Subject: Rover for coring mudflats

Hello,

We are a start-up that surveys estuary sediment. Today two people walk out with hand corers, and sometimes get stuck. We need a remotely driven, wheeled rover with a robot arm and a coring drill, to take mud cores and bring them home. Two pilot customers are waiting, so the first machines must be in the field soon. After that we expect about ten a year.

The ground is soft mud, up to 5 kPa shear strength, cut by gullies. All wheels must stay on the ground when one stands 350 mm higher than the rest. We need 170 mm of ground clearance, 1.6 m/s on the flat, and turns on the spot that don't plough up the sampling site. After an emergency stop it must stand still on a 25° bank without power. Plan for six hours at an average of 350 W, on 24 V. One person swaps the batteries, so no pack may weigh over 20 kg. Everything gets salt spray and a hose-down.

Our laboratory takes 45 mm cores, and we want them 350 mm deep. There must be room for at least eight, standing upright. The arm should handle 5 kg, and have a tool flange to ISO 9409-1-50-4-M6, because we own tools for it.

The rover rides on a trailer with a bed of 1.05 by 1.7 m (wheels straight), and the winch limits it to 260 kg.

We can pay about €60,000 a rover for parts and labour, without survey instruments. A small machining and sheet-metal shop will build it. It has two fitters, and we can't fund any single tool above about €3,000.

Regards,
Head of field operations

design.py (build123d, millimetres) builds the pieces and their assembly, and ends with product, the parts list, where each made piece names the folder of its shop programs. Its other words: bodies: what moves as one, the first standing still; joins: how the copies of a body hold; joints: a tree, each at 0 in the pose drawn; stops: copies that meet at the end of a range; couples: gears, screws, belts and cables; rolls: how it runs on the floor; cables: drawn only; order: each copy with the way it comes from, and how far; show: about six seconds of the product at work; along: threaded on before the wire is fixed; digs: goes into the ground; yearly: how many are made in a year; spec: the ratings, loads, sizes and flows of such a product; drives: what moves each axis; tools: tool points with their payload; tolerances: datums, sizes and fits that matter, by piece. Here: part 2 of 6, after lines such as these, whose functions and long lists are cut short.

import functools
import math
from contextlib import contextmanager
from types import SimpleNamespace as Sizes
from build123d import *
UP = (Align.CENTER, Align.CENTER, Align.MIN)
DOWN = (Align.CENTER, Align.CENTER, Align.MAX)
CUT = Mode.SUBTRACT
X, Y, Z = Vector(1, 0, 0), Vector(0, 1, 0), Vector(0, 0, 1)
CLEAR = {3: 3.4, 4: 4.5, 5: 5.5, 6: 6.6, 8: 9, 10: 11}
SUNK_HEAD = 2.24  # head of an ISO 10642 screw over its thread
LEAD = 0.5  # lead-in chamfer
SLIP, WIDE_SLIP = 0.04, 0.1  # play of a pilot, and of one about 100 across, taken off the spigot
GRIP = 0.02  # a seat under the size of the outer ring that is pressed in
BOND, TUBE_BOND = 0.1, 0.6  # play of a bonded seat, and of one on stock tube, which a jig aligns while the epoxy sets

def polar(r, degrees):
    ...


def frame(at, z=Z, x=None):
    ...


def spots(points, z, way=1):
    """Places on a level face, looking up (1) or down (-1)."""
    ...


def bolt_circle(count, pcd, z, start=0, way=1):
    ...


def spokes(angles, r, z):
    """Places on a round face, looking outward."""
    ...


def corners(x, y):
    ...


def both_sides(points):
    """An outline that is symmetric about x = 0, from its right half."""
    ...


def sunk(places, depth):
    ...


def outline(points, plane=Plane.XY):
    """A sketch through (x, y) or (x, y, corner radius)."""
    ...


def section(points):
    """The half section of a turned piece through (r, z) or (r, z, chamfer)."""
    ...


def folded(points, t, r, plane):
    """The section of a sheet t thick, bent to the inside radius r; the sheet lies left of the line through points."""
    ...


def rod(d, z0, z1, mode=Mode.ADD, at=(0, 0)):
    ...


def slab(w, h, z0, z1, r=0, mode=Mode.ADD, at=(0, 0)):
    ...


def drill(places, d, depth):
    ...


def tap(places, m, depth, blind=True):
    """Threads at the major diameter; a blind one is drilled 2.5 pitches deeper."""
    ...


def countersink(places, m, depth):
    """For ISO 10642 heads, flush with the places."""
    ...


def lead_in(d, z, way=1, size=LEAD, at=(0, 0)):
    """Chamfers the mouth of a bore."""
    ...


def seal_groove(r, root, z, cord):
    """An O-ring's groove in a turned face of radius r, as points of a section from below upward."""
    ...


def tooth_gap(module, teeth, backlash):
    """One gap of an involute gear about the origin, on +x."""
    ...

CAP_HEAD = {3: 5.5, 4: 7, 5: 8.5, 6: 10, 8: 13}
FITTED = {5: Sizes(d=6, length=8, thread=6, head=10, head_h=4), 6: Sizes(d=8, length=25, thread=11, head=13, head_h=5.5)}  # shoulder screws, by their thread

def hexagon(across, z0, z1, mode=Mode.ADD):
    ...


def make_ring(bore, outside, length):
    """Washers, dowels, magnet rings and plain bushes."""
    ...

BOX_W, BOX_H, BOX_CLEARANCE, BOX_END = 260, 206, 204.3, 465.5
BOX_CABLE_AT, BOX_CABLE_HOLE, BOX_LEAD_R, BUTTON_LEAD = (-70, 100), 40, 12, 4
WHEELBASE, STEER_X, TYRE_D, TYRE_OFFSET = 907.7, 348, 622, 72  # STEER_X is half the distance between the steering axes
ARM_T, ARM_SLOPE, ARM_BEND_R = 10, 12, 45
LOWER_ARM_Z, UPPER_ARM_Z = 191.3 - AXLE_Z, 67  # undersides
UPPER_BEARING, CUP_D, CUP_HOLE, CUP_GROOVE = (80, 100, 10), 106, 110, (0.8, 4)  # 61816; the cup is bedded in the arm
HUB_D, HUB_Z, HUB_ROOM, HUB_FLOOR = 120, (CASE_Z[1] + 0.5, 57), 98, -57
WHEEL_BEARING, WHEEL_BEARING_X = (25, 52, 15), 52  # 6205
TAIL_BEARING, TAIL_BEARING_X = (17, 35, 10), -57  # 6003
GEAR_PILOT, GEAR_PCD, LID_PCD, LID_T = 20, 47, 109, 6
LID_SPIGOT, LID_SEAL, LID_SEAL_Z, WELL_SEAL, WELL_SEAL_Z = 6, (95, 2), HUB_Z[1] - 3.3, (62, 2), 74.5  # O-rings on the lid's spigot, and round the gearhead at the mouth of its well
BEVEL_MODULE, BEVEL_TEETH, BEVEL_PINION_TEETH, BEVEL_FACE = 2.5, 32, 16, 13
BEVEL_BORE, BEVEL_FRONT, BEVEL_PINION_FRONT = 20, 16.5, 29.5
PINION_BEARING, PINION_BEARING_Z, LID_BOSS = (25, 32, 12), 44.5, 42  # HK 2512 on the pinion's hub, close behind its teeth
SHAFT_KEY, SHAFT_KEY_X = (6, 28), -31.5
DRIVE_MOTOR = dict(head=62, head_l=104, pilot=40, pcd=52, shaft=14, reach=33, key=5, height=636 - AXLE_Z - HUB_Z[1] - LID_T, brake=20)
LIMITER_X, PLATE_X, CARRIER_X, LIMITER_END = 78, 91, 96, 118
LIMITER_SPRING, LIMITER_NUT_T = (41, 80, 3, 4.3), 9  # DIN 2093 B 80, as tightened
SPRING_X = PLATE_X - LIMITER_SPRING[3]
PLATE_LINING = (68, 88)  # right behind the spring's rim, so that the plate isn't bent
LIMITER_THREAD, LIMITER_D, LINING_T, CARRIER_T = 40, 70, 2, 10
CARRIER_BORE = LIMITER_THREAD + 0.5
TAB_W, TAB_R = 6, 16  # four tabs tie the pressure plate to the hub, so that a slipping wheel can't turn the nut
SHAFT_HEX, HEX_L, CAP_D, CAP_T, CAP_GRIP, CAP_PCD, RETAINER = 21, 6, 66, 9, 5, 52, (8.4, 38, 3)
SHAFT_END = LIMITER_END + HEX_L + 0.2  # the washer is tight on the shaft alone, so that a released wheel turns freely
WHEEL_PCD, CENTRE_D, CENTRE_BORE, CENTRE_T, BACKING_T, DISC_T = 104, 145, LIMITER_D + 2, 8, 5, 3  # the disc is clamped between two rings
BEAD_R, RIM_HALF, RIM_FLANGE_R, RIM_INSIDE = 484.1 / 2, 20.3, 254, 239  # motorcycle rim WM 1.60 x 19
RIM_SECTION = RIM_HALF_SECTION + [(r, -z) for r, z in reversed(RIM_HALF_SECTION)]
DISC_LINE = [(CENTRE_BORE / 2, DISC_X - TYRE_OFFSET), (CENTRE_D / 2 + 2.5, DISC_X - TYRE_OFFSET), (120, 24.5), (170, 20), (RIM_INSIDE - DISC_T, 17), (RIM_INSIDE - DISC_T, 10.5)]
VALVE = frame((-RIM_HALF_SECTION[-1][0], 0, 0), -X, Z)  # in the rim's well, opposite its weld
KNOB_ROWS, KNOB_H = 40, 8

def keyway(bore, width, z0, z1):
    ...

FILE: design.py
def make_hub_lid():
    face, r, spigot, neck = HUB_Z[1] + LID_T, HUB_D / 2, (HUB_ROOM - WIDE_SLIP) / 2, UPPER_BEARING[0] / 2
    pilot, room, under, top = DRIVE_MOTOR["pilot"] / 2, DRIVE_MOTOR["head"] / 2 + 0.3, HUB_Z[1] - LID_SPIGOT, UPPER_ARM_Z + UPPER_BEARING[2]
    seat, shoulder = PINION_BEARING[1] / 2 - GRIP, PINION_BEARING_Z + PINION_BEARING[2]
    with BuildPart() as p:
        revolve(section([(seat, PINION_BEARING_Z - 0.5, LEAD), (LID_BOSS / 2, PINION_BEARING_Z - 0.5, LEAD), (LID_BOSS / 2, under), (spigot, under, LEAD),
                         *seal_groove(spigot, LID_SEAL[0] / 2, LID_SEAL_Z, LID_SEAL[1]), (spigot, HUB_Z[1]), (r, HUB_Z[1]), (r, face), (neck + 3, face), (neck + 3, UPPER_ARM_Z), (neck, UPPER_ARM_Z),
                         (neck, top + 1, LEAD), (room, top + 1, LEAD), *seal_groove(room, WELL_SEAL[0] / 2 + 0.8 * WELL_SEAL[1], WELL_SEAL_Z, WELL_SEAL[1])[::-1], (room, face), (pilot, face, LEAD),
                         (pilot, face - 4.5), (seat - 2, face - 4.5), (seat - 2, shoulder), (seat, shoulder)]), Axis.Z)
        drill(bolt_circle(4, DRIVE_MOTOR["pcd"], face, 45), CLEAR[5], face - under)
        countersink(bolt_circle(4, LID_PCD, face, 45), 4, LID_T)
    return p.part


def cup_side(play):
    """The groove in the cup's outside that keys it, halfway up the arm's thickness, as points of a section from below upward."""
    r, (deep, wide), middle = (CUP_D + play) / 2, CUP_GROOVE, UPPER_ARM_Z + ARM_T / 2
    return [(r, middle - (wide - play) / 2), (r - deep, middle - (wide - play) / 2), (r - deep, middle + (wide - play) / 2), (r, middle + (wide - play) / 2)]


def make_bearing_cup():
    r, seat, top = CUP_D / 2, (UPPER_BEARING[1] - GRIP) / 2, UPPER_ARM_Z + UPPER_BEARING[2]
    with BuildPart() as p:
        revolve(section([(seat, UPPER_ARM_Z - 2, LEAD), (r, UPPER_ARM_Z - 2), *cup_side(0), (r, top + 3, 1), (seat - 2.8, top + 3), (seat - 2.8, top), (seat, top)]), Axis.Z)
    return p.part


def make_cup_bedding():
    """Poured when both arms are tight: the cup stays where the hub puts it, so the arms' bends can't strain the bearings."""
    r, hole, top = (CUP_D + SLIP) / 2, (CUP_HOLE - SLIP) / 2, UPPER_ARM_Z + ARM_T
    with BuildPart() as p:
        revolve(section([(hole, UPPER_ARM_Z), (r, UPPER_ARM_Z), *cup_side(SLIP), (r, top), (hole, top)]), Axis.Z)
    return p.part


def bevel_gear(teeth, mates, front, back, hub, bore, key):
    """A straight bevel gear whose cone has its apex at the origin and opens toward -z."""
    m, cone = BEVEL_MODULE, math.atan2(teeth, mates)
    length = m * math.hypot(teeth, mates) / 2
    along, across = Vector(math.sin(cone), 0, -math.cos(cone)), Vector(math.cos(cone), 0, math.sin(cone))
    at = lambda out, up: (along * length + across * up) * (out / length)
    toe = length - BEVEL_FACE
    root_toe, tip_toe, tip_heel, root_heel = [(v.X, v.Z) for v in (at(toe, -1.5 * m), at(toe, m), at(length, m), at(length, -2 * m))]
    virtual = teeth / math.cos(cone)
    gap = tooth_gap(m, virtual, 0.3).faces()[0]
    heel = Plane(along * length - across * (m * virtual / 2), across, along) * gap
    with BuildPart() as p:
        revolve(section([(bore / 2, -front), (root_toe[0] - 0.5, -front), root_toe, tip_toe, tip_heel, root_heel, (hub / 2, root_heel[1] - 1), (hub / 2, 3 - back), (bore / 2 + 2, 1 - back),
                         (bore / 2 + 2, -back), (bore / 2, -back, 0.4)]), Axis.Z)
        cutter = Solid.make_loft([scale(heel, f, about=(0, 0, 0), mode=Mode.PRIVATE).faces()[0].outer_wire() for f in (toe / length - 0.06, 1.06)])
        with PolarLocations(0, teeth, start_angle=180 / teeth):
            add(cutter, mode=CUT)
        keyway(bore, key, -back, -front + 5)
    return p.part


def make_bevel_wheel():
    return bevel_gear(BEVEL_TEETH, BEVEL_PINION_TEETH, BEVEL_FRONT, -TAIL_BEARING_X - TAIL_BEARING[2], 36, BEVEL_BORE, SHAFT_KEY[0])


def make_bevel_pinion():
    """Its hub runs in the needle bearing, and its counterbore seats on the shaft's shoulder."""
    seat, back = HUB_Z[1] + LID_T - 10, PINION_BEARING_Z + PINION_BEARING[2] + 1.5
    with BuildPart() as p:
        add(bevel_gear(BEVEL_PINION_TEETH, BEVEL_TEETH, BEVEL_PINION_FRONT, back, PINION_BEARING[0] - SLIP, DRIVE_MOTOR["shaft"], DRIVE_MOTOR["key"]))
        rod(DRIVE_MOTOR["shaft"] + 5, -back, -seat, CUT)
    return p.part


def make_wheel_shaft():
    """From here on z is the wheel axis, pointing outward."""
    tail, seat, main, free = TAIL_BEARING[0] / 2, BEVEL_BORE / 2 - 0.01, WHEEL_BEARING[0] / 2, WHEEL_BEARING[0] / 2 - 0.025
    a, b, end = TAIL_BEARING_X, WHEEL_BEARING_X, SHAFT_END
    with BuildPart() as p:
        revolve(section([(0, a - 2.8), (tail, a - 2.8, LEAD), (tail, a - 1.1), (8.1, a - 1.1), (8.1, a), (tail, a), (tail, a + TAIL_BEARING[2] + 0.5), (seat, a + TAIL_BEARING[2] + 0.5, LEAD),
                         (seat, -BEVEL_FRONT), (main, -BEVEL_FRONT, LEAD), (main, b - 1.3), (11.95, b - 1.3), (11.95, b), (main, b), (main, b + WHEEL_BEARING[2]), (16, b + WHEEL_BEARING[2]),
                         (16, LIMITER_X), (free, LIMITER_X), (free, end), (0, end)]), Axis.Z)
        with BuildSketch(Plane.XY.offset(LIMITER_END - 0.5)):
            Circle(main + 1)
            RegularPolygon((SHAFT_HEX - 0.08) / math.sqrt(3), 6, mode=CUT)
        extrude(amount=HEX_L + 1, mode=CUT)
        with BuildSketch(Plane((BEVEL_BORE / 2 - 3.5, 0, SHAFT_KEY_X), Z, X)):
            SlotOverall(SHAFT_KEY[1], SHAFT_KEY[0])
        extrude(amount=4, mode=CUT)
        tap(spots([(0, 0)], end), 8, 16)
    return p.part


def tab_slots(play, z):
    with BuildSketch(Plane.XY.offset(z)) as s:
        with PolarLocations(TAB_R + TAB_W, 4):
            SlotCenterToCenter(TAB_W, TAB_W + 2 * play)
    return s.sketch


def make_limiter_hub():
    bore, r, flange = WHEEL_BEARING[0] / 2, LIMITER_THREAD / 2, CARRIER_X + CARRIER_T + LINING_T
    with BuildPart() as p:
        revolve(section([(bore, LIMITER_X, LEAD), (r, LIMITER_X, 1), (r, SPRING_X + 1), (r - 1.1, SPRING_X + 1), (r - 1.1, PLATE_X), (r + 0.2, PLATE_X, LEAD), (r + 0.2, flange),
                         (LIMITER_D / 2, flange), (LIMITER_D / 2, LIMITER_END, LEAD), (bore, LIMITER_END, LEAD)]), Axis.Z)
        extrude(tab_slots(0.3, LIMITER_X), CARRIER_X - 1 - LIMITER_X, dir=Z, mode=CUT)
        tap(bolt_circle(4, CAP_PCD, LIMITER_END, 45), 5, LIMITER_END - flange, False)
        drill(bolt_circle(2, CAP_PCD, LIMITER_END, 45), FITTED[5].d, FITTED[5].length - CAP_GRIP + 0.5)
    return p.part


def make_limiter_nut():
    with BuildPart() as p:
        revolve(section([(20, 0), (29, 0, 1), (29, 6), (25, LIMITER_NUT_T), (20, LIMITER_NUT_T)]), Axis.Z)
        with PolarLocations(29, 4):
            Box(5, 6, 20, mode=CUT)
    return p.part


def make_pressure_plate():
    t = CARRIER_X - LINING_T - PLATE_X
    with BuildPart() as p:
        add(make_ring(LIMITER_THREAD + 0.8, PLATE_LINING[1], t))
        extrude(tab_slots(0, 0), t, dir=Z)
    return p.part


def make_wheel_carrier():
    r = PLATE_LINING[1] / 2 + 0.5
    with BuildPart() as p:
        with BuildSketch() as star:
            Circle(r)
            with PolarLocations(0, 2, angular_range=180):
                SlotCenterToCenter(WHEEL_PCD, 22)
            fillet([v for v in star.vertices() if abs(Vector(v).length - r) < 0.01 and min(abs(v.X), abs(v.Y)) > 1], 10)
        extrude(amount=CARRIER_T)
        rod(CARRIER_BORE, 0, CARRIER_T, CUT)
        tap(bolt_circle(4, WHEEL_PCD, CARRIER_T), 10, CARRIER_T, False)
    return p.part


def make_clutch_cap():
    """It drives the limiter from the shaft's hexagon through two fitted screws, 2.9 kN each at 150 N m. Without these and the two plain ones the wheel rolls free."""
    recess = RETAINER[1] / 2 + 0.3
    with BuildPart() as p:
        revolve(section([(0, 0), (CAP_D / 2, 0), (CAP_D / 2, CAP_T, 1), (recess, CAP_T), (recess, HEX_L), (0, HEX_L)]), Axis.Z)
        hexagon(SHAFT_HEX, 0, HEX_L, CUT)
        for start, hole, head in ((45, FITTED[5].d, FITTED[5].head + 0.5), (135, CLEAR[5], CAP_HEAD[5] + 1)):
            drill(bolt_circle(2, CAP_PCD, CAP_T, start), hole, CAP_T)
            drill(bolt_circle(2, CAP_PCD, CAP_T, start), head, CAP_T - CAP_GRIP)
    return p.part


def make_wheel_centre():
    with BuildPart() as p:
        revolve(section([(CENTRE_BORE / 2, 0, LEAD), (CENTRE_D / 2, 0, LEAD), (CENTRE_D / 2, CENTRE_T, 2), (CENTRE_BORE / 2, CENTRE_T, 1)]), Axis.Z)
        countersink(bolt_circle(4, WHEEL_PCD, CENTRE_T), 10, CENTRE_T)
    return p.part


def make_wheel_backing_ring():
    with BuildPart() as p:
        add(make_ring(CENTRE_BORE, CENTRE_D, BACKING_T))
        drill(bolt_circle(4, WHEEL_PCD, BACKING_T), CLEAR[10], BACKING_T)
    return p.part


def make_wheel_disc():
    with BuildPart() as p:
        revolve(folded(DISC_LINE, DISC_T, 5, Plane.XZ), Axis.Z)
        drill(bolt_circle(4, WHEEL_PCD, DISC_LINE[0][1] + DISC_T), CLEAR[10], DISC_T)
    return p.part


def make_rim():
    with BuildPart() as p:
        revolve(section(RIM_SECTION), Axis.Z)
        drill([VALVE], 8.3, 4)
    return p.part


def make_tyre_valve():
    with BuildPart() as p:
        revolve(section([(0, -32), (4, -32, 1), (4, 0), (5.5, 0), (5.5, 2), (0, 2)]), Axis.Z)
    return p.part


def make_tyre():
    crown, shoulder, wall, carcass_r = TYRE_D / 2 - KNOB_H, RIM_FLANGE_R + 0.2, 7, 31
    bead = BEAD_R - 2.5  # as moulded; the rim stretches it
    on_carcass = lambda lean, down=0: Vector(crown - carcass_r, 0) + Vector(polar(carcass_r - down, lean))
    with BuildPart() as p:
        with BuildSketch(Plane.XZ):
            with BuildLine():
                for s in (1, -1):
                    Polyline((shoulder, s * 26), (shoulder, s * RIM_HALF), (bead, s * RIM_HALF), (bead, s * 11), (shoulder + 3, s * 16))
                    TangentArc(on_carcass(s * 88), (shoulder, s * 26), tangent=polar(1, s * 178))
                ThreePointArc(on_carcass(-88), (crown, 0), on_carcass(88))
                ThreePointArc((shoulder + 3, -16), (crown - wall, 0), (shoulder + 3, 16))
            make_face()
        revolve(axis=Axis.Z)
        knobs = {True: [], False: []}  # on the crown, and beside it
        for row in range(KNOB_ROWS):  # rows of three and of two knobs in turn
            for lean in (-27, 27) if row % 2 else (-58, 0, 58):
                foot, out = on_carcass(lean, abs(lean) / 30), polar(1, lean)
                knobs[lean == 0].append(Rot(0, 0, (row + 0.5) * 360 / KNOB_ROWS) * frame((foot.X, 0, foot.Y), (out[0], 0, out[1]), Y))
        plain, notched = corners(10, 8), [(10, 8), (-10, 8), (-10, 3), (-5, 0), (-10, -3), (-10, -8), (10, -8), (10, -3), (5, 0), (10, 3)]
        for block, places in ((plain, knobs[False]), (notched, knobs[True])):
            knob = extrude(outline(block, Plane.XY.offset(-2.5)), KNOB_H + 2.5, dir=Z, mode=Mode.PRIVATE)
            with Locations(*places):
                add(knob)
    return p.part


# ---------------------------------------------------------------- Arm: a joint's origin is on its cross axis, z points to its output and x to its side port
FOOT_Z, SHOULDER_H, SHOULDER_OFFSET, UPPER_ARM_L, ELBOW_OFFSET, FOREARM_L, WRIST_L, FLANGE_L = 900, 89, 136, 425, 104, 392, 95, 82
UPPER_ARM_RISE, FOREARM_RISE = 14, 24  # degrees; so parked, the arm clears the rear half over the pivot's whole swing
LARGE = Sizes(
    name="Large", barrel=118, mouth=59, rear=(-58, -32), cap_top=-66, cap_r=14, chamber=108, blend=3,
    port=104, port_face=76, socket=88, socket_depth=16, port_screw=(5, 20), cable_way=(14, 47, -29),
    reducer=110, seat=22, ring_h=20, ring_pcd=102, ring_screw=(4, 30), flexspline=63.5, wave=(25, 36, 50),
    output=84, output_z=54, output_pcd=74, output_screw=(5, 20), output_thread=14, cup=60, seal=(106, 2.5),
    stator=85, stack=(-13, 5), windings=5.5, air_gap=63, rotor_bore=44,
    front_bearing=(30, 42, 7), front_z=11, preload=(35, 41.5, 2), rear_bearing=(20, 32, 7), rear_z=-16,  # 150 N of preload, against 120 N of thrust from the wave generator
    shield_seat=-22, shield_d=104, shield_bore=26, shield_pcd=95, shield_start=60, shield_screw=(4, 16),
    cap_pcd=96, cap_angles=range(30, 360, 60), cap_post=25)
SMALL = Sizes(
    name="Small", barrel=76, mouth=44, rear=(-39, -22), cap_top=-53, cap_r=10, chamber=69, blend=2,
    port=68, port_face=50, socket=56, socket_depth=11, port_screw=(3, 12), cable_way=(10, 28, -18),
    reducer=70, seat=16, ring_h=15, ring_pcd=63, ring_screw=(3, 25), flexspline=35.6, wave=(15, 27, 37),
    output=52, output_z=40, output_pcd=44, output_screw=(3, 12), output_thread=9, cup=34, seal=(67, 2),
    stator=50, stack=(-4, 4), windings=4, air_gap=35, rotor_bore=26,
    front_bearing=(17, 26, 5), front_z=8, preload=(21.4, 25.6, 1.5), rear_bearing=(17, 26, 5), rear_z=-9,  # 70 N against 40
    shield_seat=-11, shield_d=67, shield_bore=23.5, shield_pcd=59, shield_start=90, shield_screw=(3, 12),
    cap_pcd=57, cap_angles=range(60, 360, 120), cap_post=8)
ELBOW = Sizes(name="Elbow", barrel=LARGE.port, rear=(-44, -20), cap_top=-53, cap_r=12, chamber=94, blend=3, port=76, port_face=84, cap_pcd=72, cap_angles=SMALL.cap_angles, cap_post=50)
ELBOW_FACE = ELBOW_OFFSET - LARGE.mouth - 1
ELBOW_WEB = ELBOW_FACE - LARGE.socket_depth - 6
PORT_SCREW_ANGLES = [30 + 60 * k for k in range(6)]
SHIELD_T, SHAFT_BORE, SHAFT_TAIL, FLAT, ROTOR_RACEWAY = 6, 11, 15, 0.8, 0.8
# Heights above the end shield, the same in both sizes:
SOLENOID_H, STAR_H, STAR_T, STAR_R, BOARD_H, BOARD_T, OUTPUT_RING_H, OUTPUT_RING_T = 7.5, 8.5, 2, 24, 15, 1.6, 18, 3
# The star slips at 2 linings x 0.35 x 11 mm x 205 or 38 N = 1.6 or 0.3 N m, set by the nut with a torque gauge: 160 or 30 N m at the joint
SLIP_HUB_H, SLIP_HUB_D, SLIP_FLANGE, SLIP_LINING, SLIP_WASHER_T, SLIP_SPRING, SLIP_NUT_T = (1, 12.3), 18, 26, (18.3, 26, 0.5), 1, (18.5, 24.5, 1.5), 4
CODE_DISC, CODE_TRACK_R = (15, 26, 1), 11  # read by light, so that the output's ring is the only magnet at the board
SOLENOID_AT, SOLENOID_D, SOLENOID_SUNK, SOLENOID_STUD, SOLENOID_STROKE = polar(22.5, 150), 16, 4, 4, 2.5
LEAD_HOLE, MAGNET_RING_D, CABLE_TUBE = 6.5, 20, (10, 1)
TUBE_BUSH, TUBE_LINER = (10.1, 11.95, 4, 15, 1), (6.3, 8.05, 7, 10.5, 1.5)  # the tube's free end runs in the board, and its other mouth is lined
BRIDGE_H, CORE_D, CORE_GRIP = (5, SMALL.cap_post), 2, (4.4, LEAD_HOLE + 0.2, 3)  # the cable bridge above the board, a core of the bus, and the sleeve that grips them
BOARD_D, BOARD_PCD, BOARD_FLAT, BOARD_BORE = 66, SMALL.cap_pcd, 27, 12
BOARD_NOTCH, BOARD_NOTCH_R, MOTOR_LEAD_AT = 9, 32, 240  # the motor's lead comes up through it
PLUG_H, BRAKE_PLUG, WIRE_H = 8, polar(28.5, 120), 3  # the brake's plug is under the board
TUBE_TERMINAL, WAY_TERMINAL, MOTOR_TERMINAL = 20, 22, 24  # radius of each screw terminal's mouth: the leads pass the cable tube without plugs
CAP_WALL, CAP_TILT, GASKET_T, GASKET_GAP = 2.4, 6, 1.5, 1  # wall and gasket
UPPER_TUBE, FOREARM_TUBE, FOREARM_INSERT = (80, 3), (65, 2.5), 28
LARGE_NECK, SMALL_NECK = (16, 35), (8, 28)  # an adapter's collar and its plug in the tube
UPPER_TUBE_L = UPPER_ARM_L - 2 * (LARGE.port_face + LARGE_NECK[0])
FOREARM_TUBE_L = FOREARM_L - ELBOW.port_face + FOREARM_INSERT - SMALL.port_face - SMALL_NECK[0]
FOOT_D, FOOT_PCD, FOOT_T = 149, 132, 10
TOOL_D, TOOL_PCD, TOOL_RECESS = 63, 50, 31.5  # ISO 9409-1-50-4-M6
PORT = frame((0, 0, 0), X, Z)


def shield_top(j):
    return j.shield_seat - SHIELD_T


def cap_seat(j):
    """Where the posts that carry the cap end."""
    return ELBOW_WEB - j.cap_post if j is ELBOW else shield_top(j) - j.cap_post - (BOARD_H + BOARD_T) * (j is SMALL)


def cap_posts(j):
    return [polar(j.cap_pcd / 2, a) for a in j.cap_angles]


def shield_screws(j, z):
    return bolt_circle(3, j.shield_pcd, z, j.shield_start, -1)


def spring_seat(j):
    """The wave spring lies between here and the front bearing. It keeps the rotor, and so the code disc, against the rear bearing."""
    return j.front_z + j.front_bearing[2] + j.preload[2]


def rear_plane(j):
    """The slanted face on which the cap lies; its z points away from the housing."""
    return Plane((0, 0, sum(j.rear) / 2), (j.barrel, 0, j.rear[0] - j.rear[1]), (j.rear[0] - j.rear[1], 0, -j.barrel))


def port_screws(j, face):
    """The screws round a socket that opens toward +z; their heads lie just under the round face."""
    return spokes(PORT_SCREW_ANGLES, j.port / 2 - 0.4, face - j.socket_depth // 2)


def socket(j, face, at=Location()):
    screws = [at * s for s in port_screws(j, face)]
    drill([at * Pos(0, 0, face)], j.socket, j.socket_depth)
    with Locations(at):
        lead_in(j.socket, face)
    m, wall = j.port_screw[0], (j.port - j.socket) / 2
    drill(screws, CLEAR[m], wall + 1)
    with Locations(*sunk(screws, -1)):
        Cone(0, SUNK_HEAD * m / 2 + 1, SUNK_HEAD * m / 2 + 1, align=DOWN, mode=CUT)


def tee(j, mouth, rear, port_face):
    """The outside of a housing: a barrel with a side port."""
    with BuildPart() as p:
        rod(j.barrel, rear, mouth)
        with Locations(frame((0, 0, 0), X, -Z)):
            Cylinder(j.port / 2, port_face, align=UP)
        fillet([e for e in p.edges() if e.geom_type == GeomType.BSPLINE], j.blend)
    return p.part


def joint_housing(j):
    width, floor, reach = j.cable_way
    race, lip, web = j.front_bearing[1] / 2, j.preload[0] / 2, j.front_z + 1
    with BuildPart() as p:
        add(tee(j, j.mouth + 10, j.rear[0] - 10, j.port_face))
        split(bisect_by=Plane.XY.offset(j.mouth), keep=Keep.BOTTOM)
        split(bisect_by=rear_plane(j), keep=Keep.BOTTOM)
        revolve(section([(0, j.mouth), (j.reducer / 2 + 0.8, j.mouth), (j.reducer / 2, j.mouth - 0.8), (j.reducer / 2, j.seat), (lip, j.seat), (lip, spring_seat(j)),
                         (race, spring_seat(j)), (race, web), (j.stator / 2 - 1.5, web), (j.stator / 2 - 1.5, j.stack[1]), (j.stator / 2, j.stack[1]),
                         (j.stator / 2, j.shield_seat, LEAD), (j.chamber / 2, j.shield_seat), (j.chamber / 2, j.rear[0] - 1), (0, j.rear[0] - 1)]), Axis.Z, mode=CUT)
        socket(j, j.port_face, PORT)
        with BuildSketch(Plane(PORT).offset(floor)):
            SlotCenterPoint((reach / 2, 0), (reach, 0), width)
        extrude(amount=j.port_face - floor, mode=CUT)
        tap(bolt_circle(8, j.ring_pcd, j.seat, 22.5), j.ring_screw[0], j.ring_screw[1] - j.ring_h + 1.5)
        tap(shield_screws(j, j.shield_seat), j.shield_screw[0], j.shield_screw[1] - SHIELD_T + 1.5)
    return p.part


def make_large_housing():
    return joint_housing(LARGE)


def make_small_housing():
    return joint_housing(SMALL)


def make_elbow_housing():
    j = ELBOW
    with BuildPart() as p:
        add(tee(j, ELBOW_FACE + 10, j.rear[0] - 10, j.port_face))
        split(bisect_by=Plane.XY.offset(ELBOW_FACE), keep=Keep.BOTTOM)
        split(bisect_by=rear_plane(j), keep=Keep.BOTTOM)
        rod(j.chamber, j.rear[0] - 1, ELBOW_WEB, CUT)
        rod(LARGE.cup, ELBOW_WEB, ELBOW_FACE, CUT)
        socket(LARGE, ELBOW_FACE)
        drill([PORT * Pos(0, 0, j.port_face)], FOREARM_TUBE[0] + TUBE_BOND, FOREARM_INSERT)
        with Locations(PORT):
            lead_in(FOREARM_TUBE[0] + TUBE_BOND, j.port_face)
        drill([PORT * Pos(0, 0, j.port_face)], 36, j.port_face)
        tap(spots(cap_posts(j), ELBOW_WEB, -1), 3, 6, False)
    return p.part


def cap_dome(j, wall):
    lean = math.radians(CAP_TILT)
    with BuildPart() as p:
        rod(j.barrel - 2 * wall, j.cap_top - 10, 0)
        split(bisect_by=Plane((0, 0, j.cap_top + wall), z_dir=(math.sin(lean), 0, math.cos(lean))))
        fillet(p.edges().filter_by(GeomType.ELLIPSE), j.cap_r - wall)
    return p.part


def cap(j):
    posts = cap_posts(j)
    with BuildPart() as bosses:
        for at in posts:
            rod(8.6, j.cap_top - 10, cap_seat(j), at=at)
        add(cap_dome(j, CAP_WALL / 2), mode=Mode.INTERSECT)
    with BuildPart() as p:
        add(cap_dome(j, 0))
        add(cap_dome(j, CAP_WALL), mode=CUT)
        split(bisect_by=rear_plane(j).offset(GASKET_GAP))
        add(bosses.part)
        drill(spots(posts, cap_seat(j)), CLEAR[3], 3)
        drill(spots(posts, cap_seat(j) - 3), 6.2, 30)
    return p.part


def make_large_cap():
    return cap(LARGE)


def make_small_cap():
    return cap(SMALL)


def make_elbow_cap():
    return cap(ELBOW)


def gasket(j):
    stretch = math.hypot(1, (j.rear[0] - j.rear[1]) / j.barrel)
    with BuildPart() as p:
        with BuildSketch():
            Ellipse(stretch * (j.barrel / 2 - 0.2), j.barrel / 2 - 0.2)
            Ellipse(stretch * j.chamber / 2, j.chamber / 2, mode=CUT)
        extrude(amount=GASKET_T)
    return p.part


def make_large_gasket():
    return gasket(LARGE)


def make_small_gasket():
    return gasket(SMALL)


def make_elbow_gasket():
    return gasket(ELBOW)


def make_stator(j):
    r, bore, (z0, z1), w = (j.stator - 0.05) / 2, j.air_gap / 2, j.stack, j.windings
    with BuildPart() as p:
        revolve(section([(bore, z0), (bore + 1.3, z0), (bore + 1.3, z0 - w, 1.2), (r - 2.2, z0 - w, 1.2), (r - 2.2, z0), (r, z0), (r, z1, 0.3), (r - 2.2, z1), (r - 2.2, z1 + w, 1.2),
                         (bore + 1.3, z1 + w, 1.2), (bore + 1.3, z1), (bore, z1)]), Axis.Z)
        with Locations((0, 0, (z0 + z1) / 2)):
            with PolarLocations(bore, 18):
                Box(2, 1.2, z1 - z0, mode=CUT)  # slot mouths
    return p.part


def make_rotor(j):
    r, bore = j.air_gap / 2 - 0.6, j.rotor_bore / 2
    with BuildPart() as p:
        revolve(section([(bore, j.stack[0] - 2), (r, j.stack[0] - 2), (r, j.stack[1] + 2), (bore, j.stack[1] + 2, 0.3)]), Axis.Z)
    return p.part


def flat(d, z0, z1):
    with Locations((d / 2 - FLAT, 0, z0)):
        Box(5, d, z1 - z0, align=(Align.MIN, Align.CENTER, Align.MIN), mode=CUT)


def d_hole(d, z0, z1):
    """A bore with a flat, for a shaft of d."""
    with BuildSketch(Plane.XY.offset(z0), mode=Mode.PRIVATE) as s:
        Circle(d / 2 + BOND / 2)
        with Locations((d / 2 - FLAT + BOND / 2, 0)):
            Rectangle(5, d, align=(Align.MIN, Align.CENTER), mode=CUT)
    extrude(s.sketch, z1 - z0, dir=Z, mode=CUT)


def rotor_shaft(j):
    hub, end = [shield_top(j) - h for h in SLIP_HUB_H]
    rear, front, seat, wave = j.rear_bearing[0] / 2, j.front_bearing[0] / 2, (j.rotor_bore - 0.03) / 2, j.wave[0] / 2
    z0, z1, shoulder = j.stack[0] - 2, j.stack[1] + 2, j.rear_z
    with BuildPart() as p:
        revolve(section([(SHAFT_BORE / 2, end), (SHAFT_TAIL / 2, end, 0.3), (SHAFT_TAIL / 2, hub), (rear, hub, 0.3), (rear, shoulder), (rear + 1.3, shoulder), (rear + 1.3, z0),
                         (seat, z0, LEAD), (seat, z1), (seat + 1.5, z1), (seat + 1.5, z1 + 1.5), (front + 1.3, z1 + 1.5), (front + 1.3, j.front_z), (front, j.front_z),
                         (front, j.wave[1], 0.3), (wave, j.wave[1]), (wave, j.wave[2], LEAD), (SHAFT_BORE / 2, j.wave[2])]), Axis.Z)
        flat(SHAFT_TAIL, end, hub)
        flat(j.wave[0], *j.wave[1:])
    return p.part


def make_large_rotor_shaft():
    return rotor_shaft(LARGE)


def make_small_rotor_shaft():
    return rotor_shaft(SMALL)


def lead_hole(j):
    return polar((j.stator + j.air_gap) / 4 - 1, MOTOR_LEAD_AT)


def end_shield(j):
    race, spigot, top, inside = (j.rear_bearing[1] - GRIP) / 2, (j.stator - SLIP) / 2, shield_top(j), j.shield_seat + 2
    floor, boss = j.rear_z - j.rear_bearing[2], [(race + 3, inside), (race + 3, j.rear_z, LEAD)] * (j.rear_z > inside)
    with BuildPart() as p:
        revolve(section([(j.shield_bore / 2, top), (j.shield_d / 2, top, LEAD), (j.shield_d / 2, j.shield_seat), (spigot, j.shield_seat), (spigot, inside, LEAD), *boss, (race, j.rear_z, 0.3),
                         (race, floor), (j.shield_bore / 2, floor)]), Axis.Z)
        rod(j.cable_way[0] + 4, top, inside, CUT, (j.shield_d / 2, 0))
        drill(spots([lead_hole(j)], inside), LEAD_HOLE, inside - top)
        drill(shield_screws(j, top), CLEAR[j.shield_screw[0]], SHIELD_T)
        drill(spots([SOLENOID_AT], top, -1), SOLENOID_D, SOLENOID_SUNK)
        tap(spots([SOLENOID_AT], inside), 4, inside - top, False)
        tap(bolt_circle(3, BOARD_PCD, inside, 60) + spots(cap_posts(j), inside) * (j is LARGE), 3, inside - top, False)
    return p.part


def make_large_end_shield():
    return end_shield(LARGE)


def make_small_end_shield():
    return end_shield(SMALL)


def make_brake_star():
    """It turns on the slip hub between two linings: the pin stops the star, and friction stops the rotor."""
    r = SLIP_FLANGE / 2 + 5.5
    with BuildPart() as p:
        with BuildSketch() as star:
            Circle(r)
            with PolarLocations(0, 3, angular_range=180):
                SlotOverall(2 * STAR_R, 6)
            fillet([v for v in star.vertices() if abs(Vector(v).length - r) < 0.01 and abs(v.Y) > 0.01], 0.8)
        extrude(amount=STAR_T)
        rod(SLIP_HUB_D + 0.3, 0, STAR_T, CUT)
    return p.part


def make_slip_hub():
    """z is the height above the end shield. The code disc is bonded on its flange."""
    (z0, z1), r, flange = SLIP_HUB_H, SLIP_HUB_D / 2, STAR_H + STAR_T + SLIP_LINING[2]
    with BuildPart() as p:
        revolve(section([(0, z0), (r, z0, 0.5), (r, flange), (SLIP_FLANGE / 2, flange), (SLIP_FLANGE / 2, z1), (0, z1)]), Axis.Z)
        d_hole(SHAFT_TAIL, z0, z1)
        flat(SLIP_HUB_D, z0, STAR_H)
    return p.part


def make_slip_washer():
    """Its flat turns it with the hub, so that the slipping star rubs neither the spring nor the nut."""
    with BuildPart() as p:
        rod(SLIP_FLANGE, 0, SLIP_WASHER_T)
        d_hole(SLIP_HUB_D + 0.2, 0, SLIP_WASHER_T)
    return p.part


def make_brake_solenoid():
    """It stands in a seat of the end shield, whose top is z = 0. For 30 ms it has 48 V and pulls 2 N across the stroke; then, with the gap shut, a quarter of that voltage holds it."""
    with BuildPart() as p:
        rod(4, -SOLENOID_SUNK - SOLENOID_STUD, -SOLENOID_SUNK)
        rod(SOLENOID_D - BOND, -SOLENOID_SUNK, SOLENOID_H - 1.5)
        hexagon(13, SOLENOID_H - 1.5, SOLENOID_H)
        rod(7.1, -1, 3.5 + SOLENOID_STROKE, CUT)
        rod(4.05, 1, SOLENOID_H, CUT)
    return p.part


def make_brake_solenoid_pin():
    """Drawn in, as under power; without current its spring pushes it out between the star's arms."""
    with BuildPart() as p:
        rod(7, -1, 3.5)
        rod(4, 3.5, SOLENOID_H + 0.3)
    return p.part


def make_drive_board():
    with BuildPart() as p:
        rod(BOARD_D, 0, BOARD_T)
        with Locations((BOARD_FLAT, 0)):
            Box(20, BOARD_D, 10, align=(Align.MIN, Align.CENTER, Align.CENTER), mode=CUT)
        rod(BOARD_BORE, 0, BOARD_T, CUT)
        rod(BOARD_NOTCH, 0, BOARD_T, CUT, polar(BOARD_NOTCH_R, -MOTOR_LEAD_AT))
        drill(bolt_circle(3, BOARD_PCD, BOARD_T, 60), 3.2, BOARD_T)
    return p.part

def make_cable_bridge():
    """It sits over two posts of the drive board and holds the bus on the joint's axis: the cores twist along the tube, and their bend and terminals lie still."""
    (low, top), posts = BRIDGE_H, cap_posts(SMALL)[::2]
    with BuildPart() as p:
        with BuildSketch(Plane.XY.offset(low)):
            Circle(LEAD_HOLE / 2 + 2.5)
            for at in posts:
                SlotCenterPoint((at[0] / 2, at[1] / 2), at, 4)
        extrude(amount=top - low)
        rod(LEAD_HOLE, low, top, CUT)
        for at in posts:
            rod(9, 0, top, at=at)
            rod(6.6, 0, top, CUT, at)
    return p.part


def make_flexspline(j):
    """The hat-shaped flexspline with the outer ring of the crossed roller bearing."""
    r, race, flex, top, mid = (j.reducer - SLIP) / 2, j.output / 2 + 0.05, j.flexspline / 2, j.seat + j.ring_h, j.seat + j.ring_h / 2 + 1
    with BuildPart() as p:
        revolve(section([(flex - 0.6, j.seat), (r, j.seat, LEAD), (r, top), (race, top), (race, mid + 2), (race + 2, mid), (race, mid - 2), (race, j.seat + 1), (flex, j.seat + 1),
                         (flex, j.wave[2]), (flex - 0.6, j.wave[2])]), Axis.Z)
        drill(bolt_circle(8, j.ring_pcd, top, 22.5), CLEAR[j.ring_screw[0]], j.ring_h)
    return p.part


def output_screws(j, z):
    return bolt_circle(6, j.output_pcd, z)


def make_circular_spline(j):
    """The output: circular spline and inner ring of the crossed roller bearing."""
    r, flex, mid = j.output / 2 - 0.02, j.flexspline / 2 + 0.1, j.seat + j.ring_h / 2 + 1
    with BuildPart() as p:
        revolve(section([(flex, j.seat + 2), (r, j.seat + 2), (r, mid - 2), (r + 2, mid), (r, mid + 2), (r, j.output_z, LEAD), (flex, j.output_z)]), Axis.Z)
        drill(output_screws(j, j.output_z), j.output_screw[0], j.output_thread)
    return p.part


def make_wave_generator(j):
    with BuildPart() as p:
        rod(j.flexspline - 1.3, *j.wave[1:])
        d_hole(j.wave[0], *j.wave[1:])
    return p.part


def output_floor(j):
    return j.output_z + 1.4 * j.output_screw[0] // 1


def spigot_threads(j, z):
    tap(spokes(PORT_SCREW_ANGLES, j.socket / 2, z), j.port_screw[0], (j.socket - j.cup) / 2 + 1, False)


def output_flange(j):
    lip, spigot, groove, cord = j.reducer / 2 - 0.15, (j.socket - SLIP) / 2, j.seal[0] / 2, j.seal[1]
    under, end, floor, tube = j.output_z - 1.5, j.mouth + 1 + j.socket_depth, output_floor(j), (CABLE_TUBE[0] + BOND) / 2
    with BuildPart() as p:
        revolve(section([(tube, j.output_z), (j.output / 2, j.output_z), (j.output / 2, under), (lip, under), (lip, under + 1.2), (groove, under + 1.2), (groove, under + 1.2 + 1.3 * cord),
                         (lip, under + 1.2 + 1.3 * cord), (lip, j.mouth), (spigot, j.mouth), (spigot, end, LEAD), (j.cup / 2, end, LEAD), (j.cup / 2, floor), (tube, floor)]), Axis.Z)
        drill(output_screws(j, end), CLEAR[j.output_screw[0]], end - j.output_z)
        drill(output_screws(j, end), CAP_HEAD[j.output_screw[0]] + 1, end - floor)
        spigot_threads(j, j.mouth + 1 + j.socket_depth // 2)
    return p.part


def make_large_output_flange():
    return output_flange(LARGE)


def make_small_output_flange():
    return output_flange(SMALL)


def tube(d, wall, length):
    return make_ring(d - 2 * wall, d, length)


def cable_tube_length(j):
    return output_floor(j) - shield_top(j) + OUTPUT_RING_H + OUTPUT_RING_T


def make_large_cable_tube():
    return tube(*CABLE_TUBE, cable_tube_length(LARGE))


def make_small_cable_tube():
    return tube(*CABLE_TUBE, cable_tube_length(SMALL))


def make_upper_arm_tube():
    return tube(*UPPER_TUBE, UPPER_TUBE_L)


def make_forearm_tube():
    return tube(*FOREARM_TUBE, FOREARM_TUBE_L)


def tube_adapter(j, d, wall, collar, plug):
    """Its collar seats on a port's face at z = 0."""
    spigot, inside = (j.socket - SLIP) / 2, (d - TUBE_BOND) / 2 - wall
    with BuildPart() as p:
        revolve(section([(j.cup / 2, 0.3 - j.socket_depth, LEAD), (spigot, 0.3 - j.socket_depth, LEAD), (spigot, 0), (j.port / 2, 0), (j.port / 2, 2), (d / 2 + 0.5, collar), (inside, collar),
                         (inside, collar + plug, 1), (inside - 3, collar + plug), (inside - 3, 4), (j.cup / 2, 4)]), Axis.Z)
        spigot_threads(j, -(j.socket_depth // 2))
    return p.part


def make_large_tube_adapter():
    return tube_adapter(LARGE, *UPPER_TUBE, *LARGE_NECK)


def make_small_tube_adapter():
    return tube_adapter(SMALL, *FOREARM_TUBE, *SMALL_NECK)


def make_arm_foot():
    face = SHOULDER_H - LARGE.mouth - 1
    with BuildPart() as p:
        with BuildSketch() as ears:
            Circle(LARGE.barrel / 2)
            with PolarLocations(0, 2, start_angle=45, angular_range=180):
                SlotOverall(FOOT_D + 3, 22)
            with Locations((LARGE.barrel / 2, 0)):
                RectangleRounded(24, 20, 3)  # over the cable's plug
            fillet([v for v in ears.vertices() if abs(Vector(v).length - LARGE.barrel / 2) < 0.01], 7)
        extrude(amount=FOOT_T)
        rod(LARGE.port, FOOT_T, face)
        rod(LARGE.cup, 0, face, CUT)
        socket(LARGE, face)
        drill(bolt_circle(4, FOOT_PCD, FOOT_T, 45), CLEAR[8], FOOT_T)
    return p.part


def make_tool_flange():
    """The tool face is on z = 0, the socket at -z."""
    length = FLANGE_L - SMALL.mouth - 1
    with BuildPart() as p:
        revolve(section([(10, -length), (SMALL.port / 2, -length), (SMALL.port / 2, -6.5, 1), (TOOL_D / 2, -6.5), (TOOL_D / 2, 0, LEAD), (TOOL_RECESS / 2, 0, LEAD), (TOOL_RECESS / 2, -6), (10, -6)]), Axis.Z)
        socket(SMALL, length, Rot(180, 0, 0))
        rod(36, -length, -12, CUT)
        tap(bolt_circle(4, TOOL_PCD, 0, 45), 6, 11)
        drill(spots([(TOOL_PCD / 2, 0)], 0), 6, 10)
    return p.part


# ---------------------------------------------------------------- Gripper: z leaves the tool flange, the jaws slide along x
GRIPPER_D, GRIPPER_T, GUIDE_TOP, JAW_X, JAW_TOP, FINGER_END, FINGER_W, JAW_RANGE = 72, 16, 30, (21, 45), 38, 104, 20, (-14, 10)
FINGER_SCREWS, JAW_PINION_D, VEE_Z = [(26.5, 5), (26.5, -5)], 8, FINGER_END - 11
GRIPPER_DRIVE, GRIPPER_DRIVE_AT = (44, 84), (-10, 62)  # motor, worm and driver lie across the tool, under the parked hand
FINGER_PAD, TOOL_PLUG = (8, 28, 1), (6, 12)


def make_gripper_case():
    with BuildPart() as p:
        rod(TOOL_RECESS - SLIP, -4, 0)
        rod(GRIPPER_D, 0, GRIPPER_T)
        slab(96, 24, GRIPPER_T - 4, GUIDE_TOP, 3)
        slab(*GRIPPER_DRIVE, 0, GUIDE_TOP, 8, at=GRIPPER_DRIVE_AT)
        rod(TOOL_PLUG[0], -TOOL_PLUG[1], GRIPPER_T, at=(GRIPPER_D / 2 + 1.5, 0))
        slab(100, 16, 18, 26, mode=CUT)
        slab(100, 12, 26, GUIDE_TOP, mode=CUT)
        rod(5.04, 6, 18, CUT)
        drill(bolt_circle(4, TOOL_PCD, GRIPPER_T, 45), CLEAR[6], GRIPPER_T)
        drill(bolt_circle(4, TOOL_PCD, GUIDE_TOP, 45), 10.5, GUIDE_TOP - GRIPPER_T + 5)
        drill(spots([(TOOL_PCD / 2, 0)], 0, -1), 6.03, 7)
    return p.part


def make_gripper_jaw():
    middle, length = sum(JAW_X) / 2, JAW_X[1] - JAW_X[0]
    with BuildPart() as p:
        slab(JAW_X[1] + 14, 3.9, 18.05, 25.95, at=(JAW_X[1] / 2 - 7, JAW_PINION_D / 2 + 2))  # rack
        slab(length, 1.9, 25.95, 26.3, at=(middle, JAW_PINION_D / 2 + 1))
        slab(length, 11.9, 26.3, GUIDE_TOP + 0.1, at=(middle, 0))
        slab(length, FINGER_W, GUIDE_TOP + 0.1, JAW_TOP, at=(middle, 0))
        drill(spots(FINGER_SCREWS, JAW_TOP), 4, 7)
    return p.part


def make_gripper_pinion():
    """Runs between the jaws' racks."""
    with BuildPart() as p:
        rod(5, 6.05, 18.05)
        rod(JAW_PINION_D, 18.05, 25.95)
    return p.part


def make_gripper_finger():
    a, b, tip = *JAW_X, 33
    with BuildPart() as p:
        extrude(outline([(a, JAW_TOP), (b, JAW_TOP), (b, FINGER_END, 4), (tip, FINGER_END), (tip, VEE_Z + 9.5), (tip + 4, VEE_Z, 8), (tip, VEE_Z - 9.5),
                         (tip, FINGER_END - 36, 3), (a, FINGER_END - 36)], Plane.XZ), FINGER_W / 2, both=True)  # the vee takes a core head's neck from the side
        wide, long, high = FINGER_PAD
        extrude(outline([(b - wide, FINGER_END - long), (b, FINGER_END - long), (b, FINGER_END, 4), (b - wide, FINGER_END)], Plane.XZ), FINGER_W / 2 + high, both=True)
        drill(spots(FINGER_SCREWS, FINGER_END - 36), CLEAR[4], FINGER_END - 36 - JAW_TOP)
    return p.part


# ---------------------------------------------------------------- Shells
SKIRT_Z, DECK_Z = 640, 780  # the skirt clears tyres and drive motors
SHELL_T, SHELL_DRAFT, SHOULDER_R, EDGE_R, RECESS_R = 3, 3, 55, 9, 8  # a formed sheet needs draft and round rims
FORM_Z = SKIRT_Z - 20  # the skins run on below the trim line
SHELL_X, SHELF_X = 464, 471  # half widths at FORM_Z
FRONT_EDGE, FRONT_CORNER, NOSE_Y, NOSE_X = 24, 381, 510, 181
REAR_EDGE, TAIL_Y, TAIL_R = -9, -473, 24
FRONT_SHELF_Y, REAR_SHELF_Y = 157, -139
ARM_AT, PEDESTAL_HOLE = (-53, 148), 187
SOCKET_X, SOCKET_D, SOCKET_BORE, SOCKET_RIM = (200, 302, 404), 66, 60, 96
FRONT_SOCKETS = [(x, 90) for x in (*SOCKET_X, -SOCKET_X[1])]
REAR_SOCKETS = [(s * x, -72) for s in (1, -1) for x in SOCKET_X]
BINS, BIN_W, BIN_L = [(x, -302) for x in (-278, -93, 93, 278)], 158, 125
MAST_AT, MAST_D, AERIAL_AT, AERIAL_D = (280, -411), 50, (377, -407), 32
WHIP_AT, MAIN_SWITCH_AT = (0, -112), (185, -182)
CONSOLE_TILT, CONSOLE_AT = 45, (-435, 755)  # the flat on the left shoulder: its slope, and x and z of its middle
CONSOLE = frame((CONSOLE_AT[0], 0, CONSOLE_AT[1]), (-math.sin(math.radians(CONSOLE_TILT)), 0, math.cos(math.radians(CONSOLE_TILT))), Y)
CONSOLE_Y, STOP_Y, DISPLAY_Y = (58, 298), 89, 222
SEAM_W, SEAM_DEPTH = 1.5, 0.6
WING_SEAM = [(222, 399), (353, 337), (366, 320), (366, 228), (360, 222), (258, 222), (196, 298)]
SPLIT_X, SPLIT_GAP = ARM_AT[0], 0.5  # the front shell's halves meet at the pedestal, and come off under the arm
SPLIT_SEAM = [(SPLIT_X + x, y) for x, y in ((0, NOSE_Y + 30), (0, 300), (13, 296), (20, 286), (13, 275), (0, 271), (0, 0))]
HATCH = both_sides([(150, 330, 20), (150, 435, 20)])  # under the nose panel
NOTCH = both_sides([(161, TAIL_Y - 20), (161, -407, 12)])  # for the drill tower
TOWER_RECESS_Z = 722
SKIRT_SCREW_Z, FRONT_SKIRT_SCREWS, REAR_SKIRT_SCREWS = 660, (185, 315), (-175, -350)


def drafted(points, wall, top_r):
    """A block with the shell's draft on an outline, and a rounded top edge; wall shrinks it all round."""
    with BuildPart() as block:
        with BuildSketch(Plane.XY.offset(FORM_Z)):
            add(outline(points))
            if wall:
                offset(amount=-wall, kind=Kind.INTERSECTION)
        extrude(amount=DECK_Z - wall - FORM_Z, taper=SHELL_DRAFT)
        fillet(block.edges().group_by(Axis.Z)[-1], top_r - wall)
    return block.part


def scoop(floor, rim, wall):
    """A recess with flat sides between two outlines (x, y, z); wall grows it all round."""
    hollow = ConvexPolyhedron([tuple(p) for p in floor + rim], align=None, mode=Mode.PRIVATE)
    return offset(hollow, wall, kind=Kind.ARC, mode=Mode.PRIVATE) if wall else hollow


def sink_in(skin, hollow, wall):
    """Cuts a recess into a skin, and rounds its rim."""
    add(hollow, mode=CUT)
    fillet(skin.edges(Select.NEW), RECESS_R - wall)


def end_off(skin, y, way, radius, wall):
    """Ends a skin at y with the shell's draft and a rounded edge; way is the side that stays."""
    lean = math.radians(SHELL_DRAFT)
    end = Plane((0, y + way * wall, FORM_Z), z_dir=(0, way * math.cos(lean), -math.sin(lean)))
    split(bisect_by=end)
    rim = [e for e in skin.edges() if abs(end.to_local_coords(e @ 0.5).Z) < 1e-4 and (e @ 0.5).Z > FORM_Z + 1]
    fillet(rim, radius - wall)


@functools.cache
def front_crown(wall):
    return drafted(both_sides([(SHELL_X, -100, 70), (SHELL_X, FRONT_CORNER, 70), (NOSE_X, NOSE_Y, 120)]), wall, SHOULDER_R)


@functools.cache
def front_skin(wall):
    ramp = [(-266, 20), (161, 20), (120, 64), (-235, 64)]
    flat = [(CONSOLE_Y[0], -60), (CONSOLE_Y[1], -60), (CONSOLE_Y[1], 60), (CONSOLE_Y[0], 60)]
    with BuildPart() as skin:
        add(front_crown(wall))
        end_off(skin, FRONT_EDGE, 1, EDGE_R, wall)
        add(drafted([(180, FRONT_EDGE + 3, 20), (SHELF_X, FRONT_EDGE + 3, 20), (SHELF_X, FRONT_SHELF_Y, 20), (180, FRONT_SHELF_Y, 20)], wall, EDGE_R))
        sink_in(skin, scoop([(-222, 20, 752), (117, 20, 752)], [(x, y, DECK_Z + 5) for x, y in ramp], wall), wall)
        sink_in(skin, scoop([(CONSOLE * Pos(a, b)).position for a, b in flat], [(CONSOLE * Pos(a + math.copysign(20, a - DISPLAY_Y), b, 25)).position for a, b in flat], wall), wall)
    return skin.part


@functools.cache
def rear_skin(wall):
    with BuildPart() as skin:
        add(drafted(both_sides([(SHELL_X, TAIL_Y - 120, 70), (SHELL_X, 100, 70)]), wall, SHOULDER_R))
        end_off(skin, TAIL_Y, 1, TAIL_R, wall)
        split(bisect_by=Plane.XZ.offset(-REAR_SHELF_Y / 2))
        add(drafted(both_sides([(SHELF_X, REAR_SHELF_Y, 20), (SHELF_X, REAR_EDGE, 20)]), wall, EDGE_R))
        sink_in(skin, scoop([(x, y, 742) for x, y in both_sides([(95, -6), (96, -5)])], [(x, y, DECK_Z + 5) for x, y in both_sides([(103, -84), (182, -5)])], wall), wall)
        sink_in(skin, scoop([(x, y, TOWER_RECESS_Z) for x, y in both_sides([(185, -490), (185, -418)])], [(x, y, DECK_Z + 5) for x, y in both_sides([(258, -490), (258, -399)])], wall), wall)
    return skin.part


NOSE_T, NOSE_Z, NOSE_RIB_X = 3, 700, 108
NOSE_OUTLINE = both_sides([(194, 302, 3), (194, 384, 10), (215, 400, 5), (211, 462, 60), (182, 535)])  # the router leaves a round inside corner
NOSE_CLIP_AT, NOSE_CLIP_SCREWS = (184, 343), 31
NOSE_SCREWS = [(s * NOSE_CLIP_AT[0], NOSE_CLIP_AT[1] + t * NOSE_CLIP_SCREWS) for s in (1, -1) for t in (1, -1)]
SOCKET_HOLE, BIN_DEPTH, BIN_WALL, BIN_R, BIN_RIM, BIN_LIP = 64, 120, 2.5, 10, 4, (152, 119)  # depths
STOP_BUTTON, STUB_AERIAL, MAIN_SWITCH = (22, 4, 16, 24, 10.1), (20, 42, 10, 14), (52, 6, 30, 45, 12.1)  # flange, its height, thread, depth, bore
HOOD_AT, HOOD = (-362, 232), (60, 176, 18)


def skirt_screws(ys):
    """On the outside of the skirt."""
    lean = math.radians(SHELL_DRAFT)
    x = SHELL_X - (SKIRT_SCREW_Z - FORM_Z) * math.tan(lean)
    return [frame((s * x, y, SKIRT_SCREW_Z), (s * math.cos(lean), 0, math.sin(lean)), Y) for s in (1, -1) for y in ys]


def on_console(y):
    return CONSOLE * Pos(y, 0, 0)


def seam(points):
    with BuildSketch(Plane.XY.offset(DECK_Z), mode=Mode.PRIVATE) as s:
        for a, b in zip(points, points[1:]):
            SlotCenterPoint(((a[0] + b[0]) / 2, (a[1] + b[1]) / 2), b, SEAM_W)
    extrude(s.sketch, SEAM_DEPTH, dir=-Z, mode=CUT)


def through_deck(sketch):
    extrude(Pos(0, 0, DECK_Z + 10) * sketch, 45, dir=-Z, mode=CUT)


@functools.cache
def front_shell():
    with BuildPart() as p:
        add(front_skin(0))
        add(front_skin(SHELL_T), mode=CUT)
        split(bisect_by=Plane.XY.offset(SKIRT_Z))
        drill(spots([ARM_AT], DECK_Z), PEDESTAL_HOLE, 10)
        drill(spots(FRONT_SOCKETS, DECK_Z), SOCKET_D + 0.6, 10)
        through_deck(outline(HATCH))
        drill(spots(NOSE_SCREWS, DECK_Z), CLEAR[5], 10)
        for points in (WING_SEAM, [(-x, y) for x, y in WING_SEAM]):
            seam(points)
        drill([on_console(STOP_Y)], 16.25, 5)
        drill([on_console(DISPLAY_Y)], 12, 5)
        drill(skirt_screws(FRONT_SKIRT_SCREWS), 5, 5)
    return p.part


def shell_half_plan(side):
    far = side * (SHELF_X + 30)
    return offset(outline(SPLIT_SEAM + [(far, SPLIT_SEAM[-1][1]), (far, SPLIT_SEAM[0][1])]), -SPLIT_GAP / 2, kind=Kind.INTERSECTION, mode=Mode.PRIVATE)


def front_shell_half(side):
    with BuildPart() as p:
        add(front_shell())
        extrude(Pos(0, 0, FORM_Z) * shell_half_plan(side), DECK_Z + 10 - FORM_Z, dir=Z, mode=Mode.INTERSECT)
    return p.part


def make_front_shell_right():
    return front_shell_half(1)


def make_front_shell_left():
    return front_shell_half(-1)


def make_rear_shell():
    with BuildPart() as p:
        add(rear_skin(0))
        add(rear_skin(SHELL_T), mode=CUT)
        split(bisect_by=Plane.XY.offset(SKIRT_Z))
        drill(spots(REAR_SOCKETS, DECK_Z), SOCKET_D + 0.6, 10)
        for at in BINS:
            slab(BIN_W, BIN_L, DECK_Z - 10, DECK_Z, BIN_R, CUT, at)
        extrude(outline(NOTCH, Plane.XY.offset(FORM_Z)), DECK_Z - FORM_Z, dir=Z, mode=CUT)
        for at, d in ((MAST_AT, MAST_D + 1), (AERIAL_AT, AERIAL_D + 1), (WHIP_AT, 10.5), (MAIN_SWITCH_AT, 30.5)):
            drill(spots([at], DECK_Z), d, 30)
        drill(skirt_screws(REAR_SKIRT_SCREWS), 5, 5)
    return p.part


@functools.cache
def nose_skin(out):
    """The front shell's crown grown by out, with two ribs that fade toward the rear."""
    lean = math.radians(SHELL_DRAFT)
    centre_z = DECK_Z - SHOULDER_R
    centre_y = NOSE_Y - (centre_z - FORM_Z) * math.tan(lean) - SHOULDER_R / math.cos(lean)
    crest, round_r = SHOULDER_R + 5 + out, 50 + out
    with BuildPart() as skin:
        add(front_crown(-out))
        for x in (-NOSE_RIB_X, NOSE_RIB_X):
            with BuildLine(Plane.YZ.offset(x)) as path:
                bend = CenterArc((centre_y, centre_z), crest, 92.5, -90.5)
                PolarLine(bend @ 0, 135, 182.5)
                PolarLine(bend @ 1, 45, -88)
            start = Vector(x, centre_y, centre_z) + Vector(0, *polar(crest, 92.5)) + Vector(0, *polar(135, 182.5))
            with BuildSketch(Plane(start, X, (0, *polar(1, 182.5)))):
                with Locations((0, -round_r)):
                    Circle(round_r)
                Rectangle(200, 28, mode=Mode.INTERSECT)
            sweep(path=path.wire())
    return skin.part


def make_nose_panel():
    with BuildPart() as p:
        add(nose_skin(NOSE_T))
        add(nose_skin(0), mode=CUT)
        extrude(outline(NOSE_OUTLINE, Plane.XY.offset(NOSE_Z)), 100, dir=Z, mode=Mode.INTERSECT)
        drill(spots(NOSE_SCREWS, DECK_Z + NOSE_T), CLEAR[5], NOSE_T)
    return p.part


def make_nose_clip():
    with BuildPart() as p:
        slab(18, 2 * NOSE_CLIP_SCREWS + 16, 0, 4, 3)
        drill(spots([(0, s * NOSE_CLIP_SCREWS) for s in (1, -1)], 4), CLEAR[5], 4)
    return p.part


def make_tube_socket():
    """Its rim lies on the deck at z = 0, relieved for the glue, and it stands on the bay's wing."""
    bore, r, foot = SOCKET_BORE / 2, SOCKET_D / 2, WING_Z - DECK_Z
    with BuildPart() as p:
        revolve(section([(bore, foot - 5), (SOCKET_HOLE / 2 - 0.4, foot - 5, LEAD), (SOCKET_HOLE / 2 - 0.4, foot), (r, foot), (r, 0), (r + 6, 0), (SOCKET_RIM / 2, 0.3), (SOCKET_RIM / 2, 4, 1.5), (bore, 4, LEAD)]), Axis.Z)
    return p.part


def make_bin_frame():
    """Lines an opening in the deck; the bin's lip lies in its rebate."""
    w, length = BIN_LIP
    with BuildPart() as p:
        slab(BIN_W + 17, BIN_L + 17, 0, BIN_RIM, BIN_R + 3)
        chamfer(p.edges().group_by(Axis.Z)[-1], 1.5)
        slab(BIN_W - 0.6, BIN_L - 0.6, -SHELL_T, 0, BIN_R)
        slab(w + 0.8, length + 0.8, BIN_RIM - BIN_WALL, BIN_RIM, BIN_R - 3, CUT)
        slab(w - 5, length - 5, -SHELL_T, BIN_RIM, BIN_R - 5, CUT)
    return p.part


def make_sample_bin():
    w, length = BIN_LIP[0] - 6, BIN_LIP[1] - 6
    with BuildPart() as p:
        slab(w, length, -BIN_DEPTH, BIN_RIM, BIN_R - 5)
        slab(*BIN_LIP, BIN_RIM - BIN_WALL, BIN_RIM, BIN_R - 3)
        slab(w - 2 * BIN_WALL, length - 2 * BIN_WALL, BIN_WALL - BIN_DEPTH, BIN_RIM, BIN_R - 5 - BIN_WALL, CUT)
    return p.part


def make_pedestal_collar():
    """It hangs on the rim of the pedestal's top, and the shell's halves lie on its ledge."""
    bore, r, top = PEDESTAL_D / 2 + 0.3, PEDESTAL_HOLE / 2 - 0.5, FOOT_Z - DECK_Z
    with BuildPart() as p:
        revolve(section([(r - 2.5, -2 * SHELL_T), (r, -2 * SHELL_T), (r, top + 2, 1.5), (bore - 2.3, top + 2), (bore - 2.3, top), (bore, top), (bore, top - 12), (r - 2.5, top - 16)]), Axis.Z)
        with BuildSketch(Plane.XY.offset(-2 * SHELL_T)):
            Circle(r + 10)
            Circle(r - 1, mode=CUT)
            with Locations((0, 25 - r)):
                Rectangle(3 * r, r, align=(Align.CENTER, Align.MAX), mode=CUT)  # clear of the deck's ramp
        extrude(amount=SHELL_T)
    return p.part


def make_display_hood():
    w, length, h = HOOD
    with BuildPart() as p:
        extrude(outline([(-w / 2, 0), (w / 2, 0), (w / 2 - 14, h, 5), (-w / 2, h, 2)], Plane.XZ), length / 2, both=True)
        slab(w - 24, length - 10, 0, h - 3, 3, CUT, (-7, 0))
        slab(SEAM_W, length, h - SEAM_DEPTH, h, mode=CUT, at=(-WING_SEAM[2][0] - HOOD_AT[0], length / 2))  # the wing's seam runs on over it
    return p.part


def make_display():
    with BuildPart() as p:
        slab(140, 50, 0, 6, 4)
        rod(11, -10, 0)
    return p.part


def make_panel_unit(flange, flange_h, thread, deep, bore=0):
    """The body of a button, switch or aerial that a nut holds in a round hole."""
    with BuildPart() as p:
        revolve(section([(0, -deep), (thread / 2, -deep), (thread / 2, 0), (flange / 2, 0), (flange / 2, flange_h, 1.5), (0, flange_h)]), Axis.Z)
        if bore:
            rod(bore, 1, flange_h, CUT)
    return p.part


def make_knob(d, z0, z1, stem):
    with BuildPart() as p:
        revolve(outline([(0, 1), (stem / 2, 1), (stem / 2, z0), (d / 2, z0, 1), (d / 2, z1, 6), (0, z1)], Plane.XZ), Axis.Z)
    return p.part


# ---------------------------------------------------------------- Decks, bays and electronics
BOX_TOP, DECK_PLATE_T = BOX_CLEARANCE + BOX_H, 8
COVER_ROOM = 3  # the rear deck plate is cut back round the end cover, so that the drawer comes out freely
BAY_Z, BAY_T, BAY_R, BAY_HALF, BAY_LIP = BOX_TOP + DECK_PLATE_T, 2, 2.5, 150, 34
FLOOR_Z = BAY_Z + BAY_T
FRONT_BAY, REAR_BAY, WING_Z, RUN_Z = (36, 440), (-380, -36), SKIRT_Z + BAY_T, 570  # the cables cross the bays at RUN_Z
BAY_CORNER, BAY_LID_HALF, BAY_LID_T, BAY_LID_LIP = 20, 166, 1.5, 14
BAY_GASKET_T, BAY_LID_Z = 3, WING_Z + 2  # the lid is drawn down onto its clinch nuts, which squeezes the foam by a third
BAY_LID_SCREWS = {end: [(s * (BAY_LID_HALF - 6), y) for s in (1, -1) for y in ys] for end, ys in ((1, (55, 132, 166, 290, 420)), (-1, (-55, -155, -260, -360)))}
LID_JOINT = 2  # the front lid parts at the pedestal, with a rubber H-section in the joint
GROMMETS = {  # hole, panel, the leads on their ring, and its radius
    "Bay grommet": (30, BAY_T, (7, 5, 7, 5, 4), 7.5), "Tower grommet": (36, BAY_T, (6, 7, 5, 4, 7, 5), 9),
    "Aerial grommet": (14, BAY_LID_T, (3,), 0), "Console grommet": (16, BAY_LID_T, (BUTTON_LEAD, 3), 2.5), "Pedestal grommet": (130, BAY_LID_T, (120,), 0)}
CORNER_GROMMETS = {(side, end): frame((side * (BAY_HALF - BAY_T), end * 335, RUN_Z), X * side, Y * end) for side in (1, -1) for end in (1, -1)}
TOWER_GROMMET = frame((85, REAR_BAY[0] + BAY_T, RUN_Z), -Y, X)
AERIAL_GROMMET, CONSOLE_GROMMET = Pos(-20, -160, BAY_LID_Z), Pos(-120, 72, BAY_LID_Z)
# The leads of the rear shell and of the mast end in plugs. A hand reaches the shell's, and the hatch over the fuses, when the inner right bin is lifted out
SWITCH_SOCKET, SWITCH_SOCKET_AT = (42, 14, 30, 24), Pos(70, -182, BAY_LID_Z + BAY_LID_T)
SWITCH_PLUG, SWITCH_NOSE = (40, 36, 30), (32, 12)  # the plug's diameter, height and reach of its outlet; its keyed nose
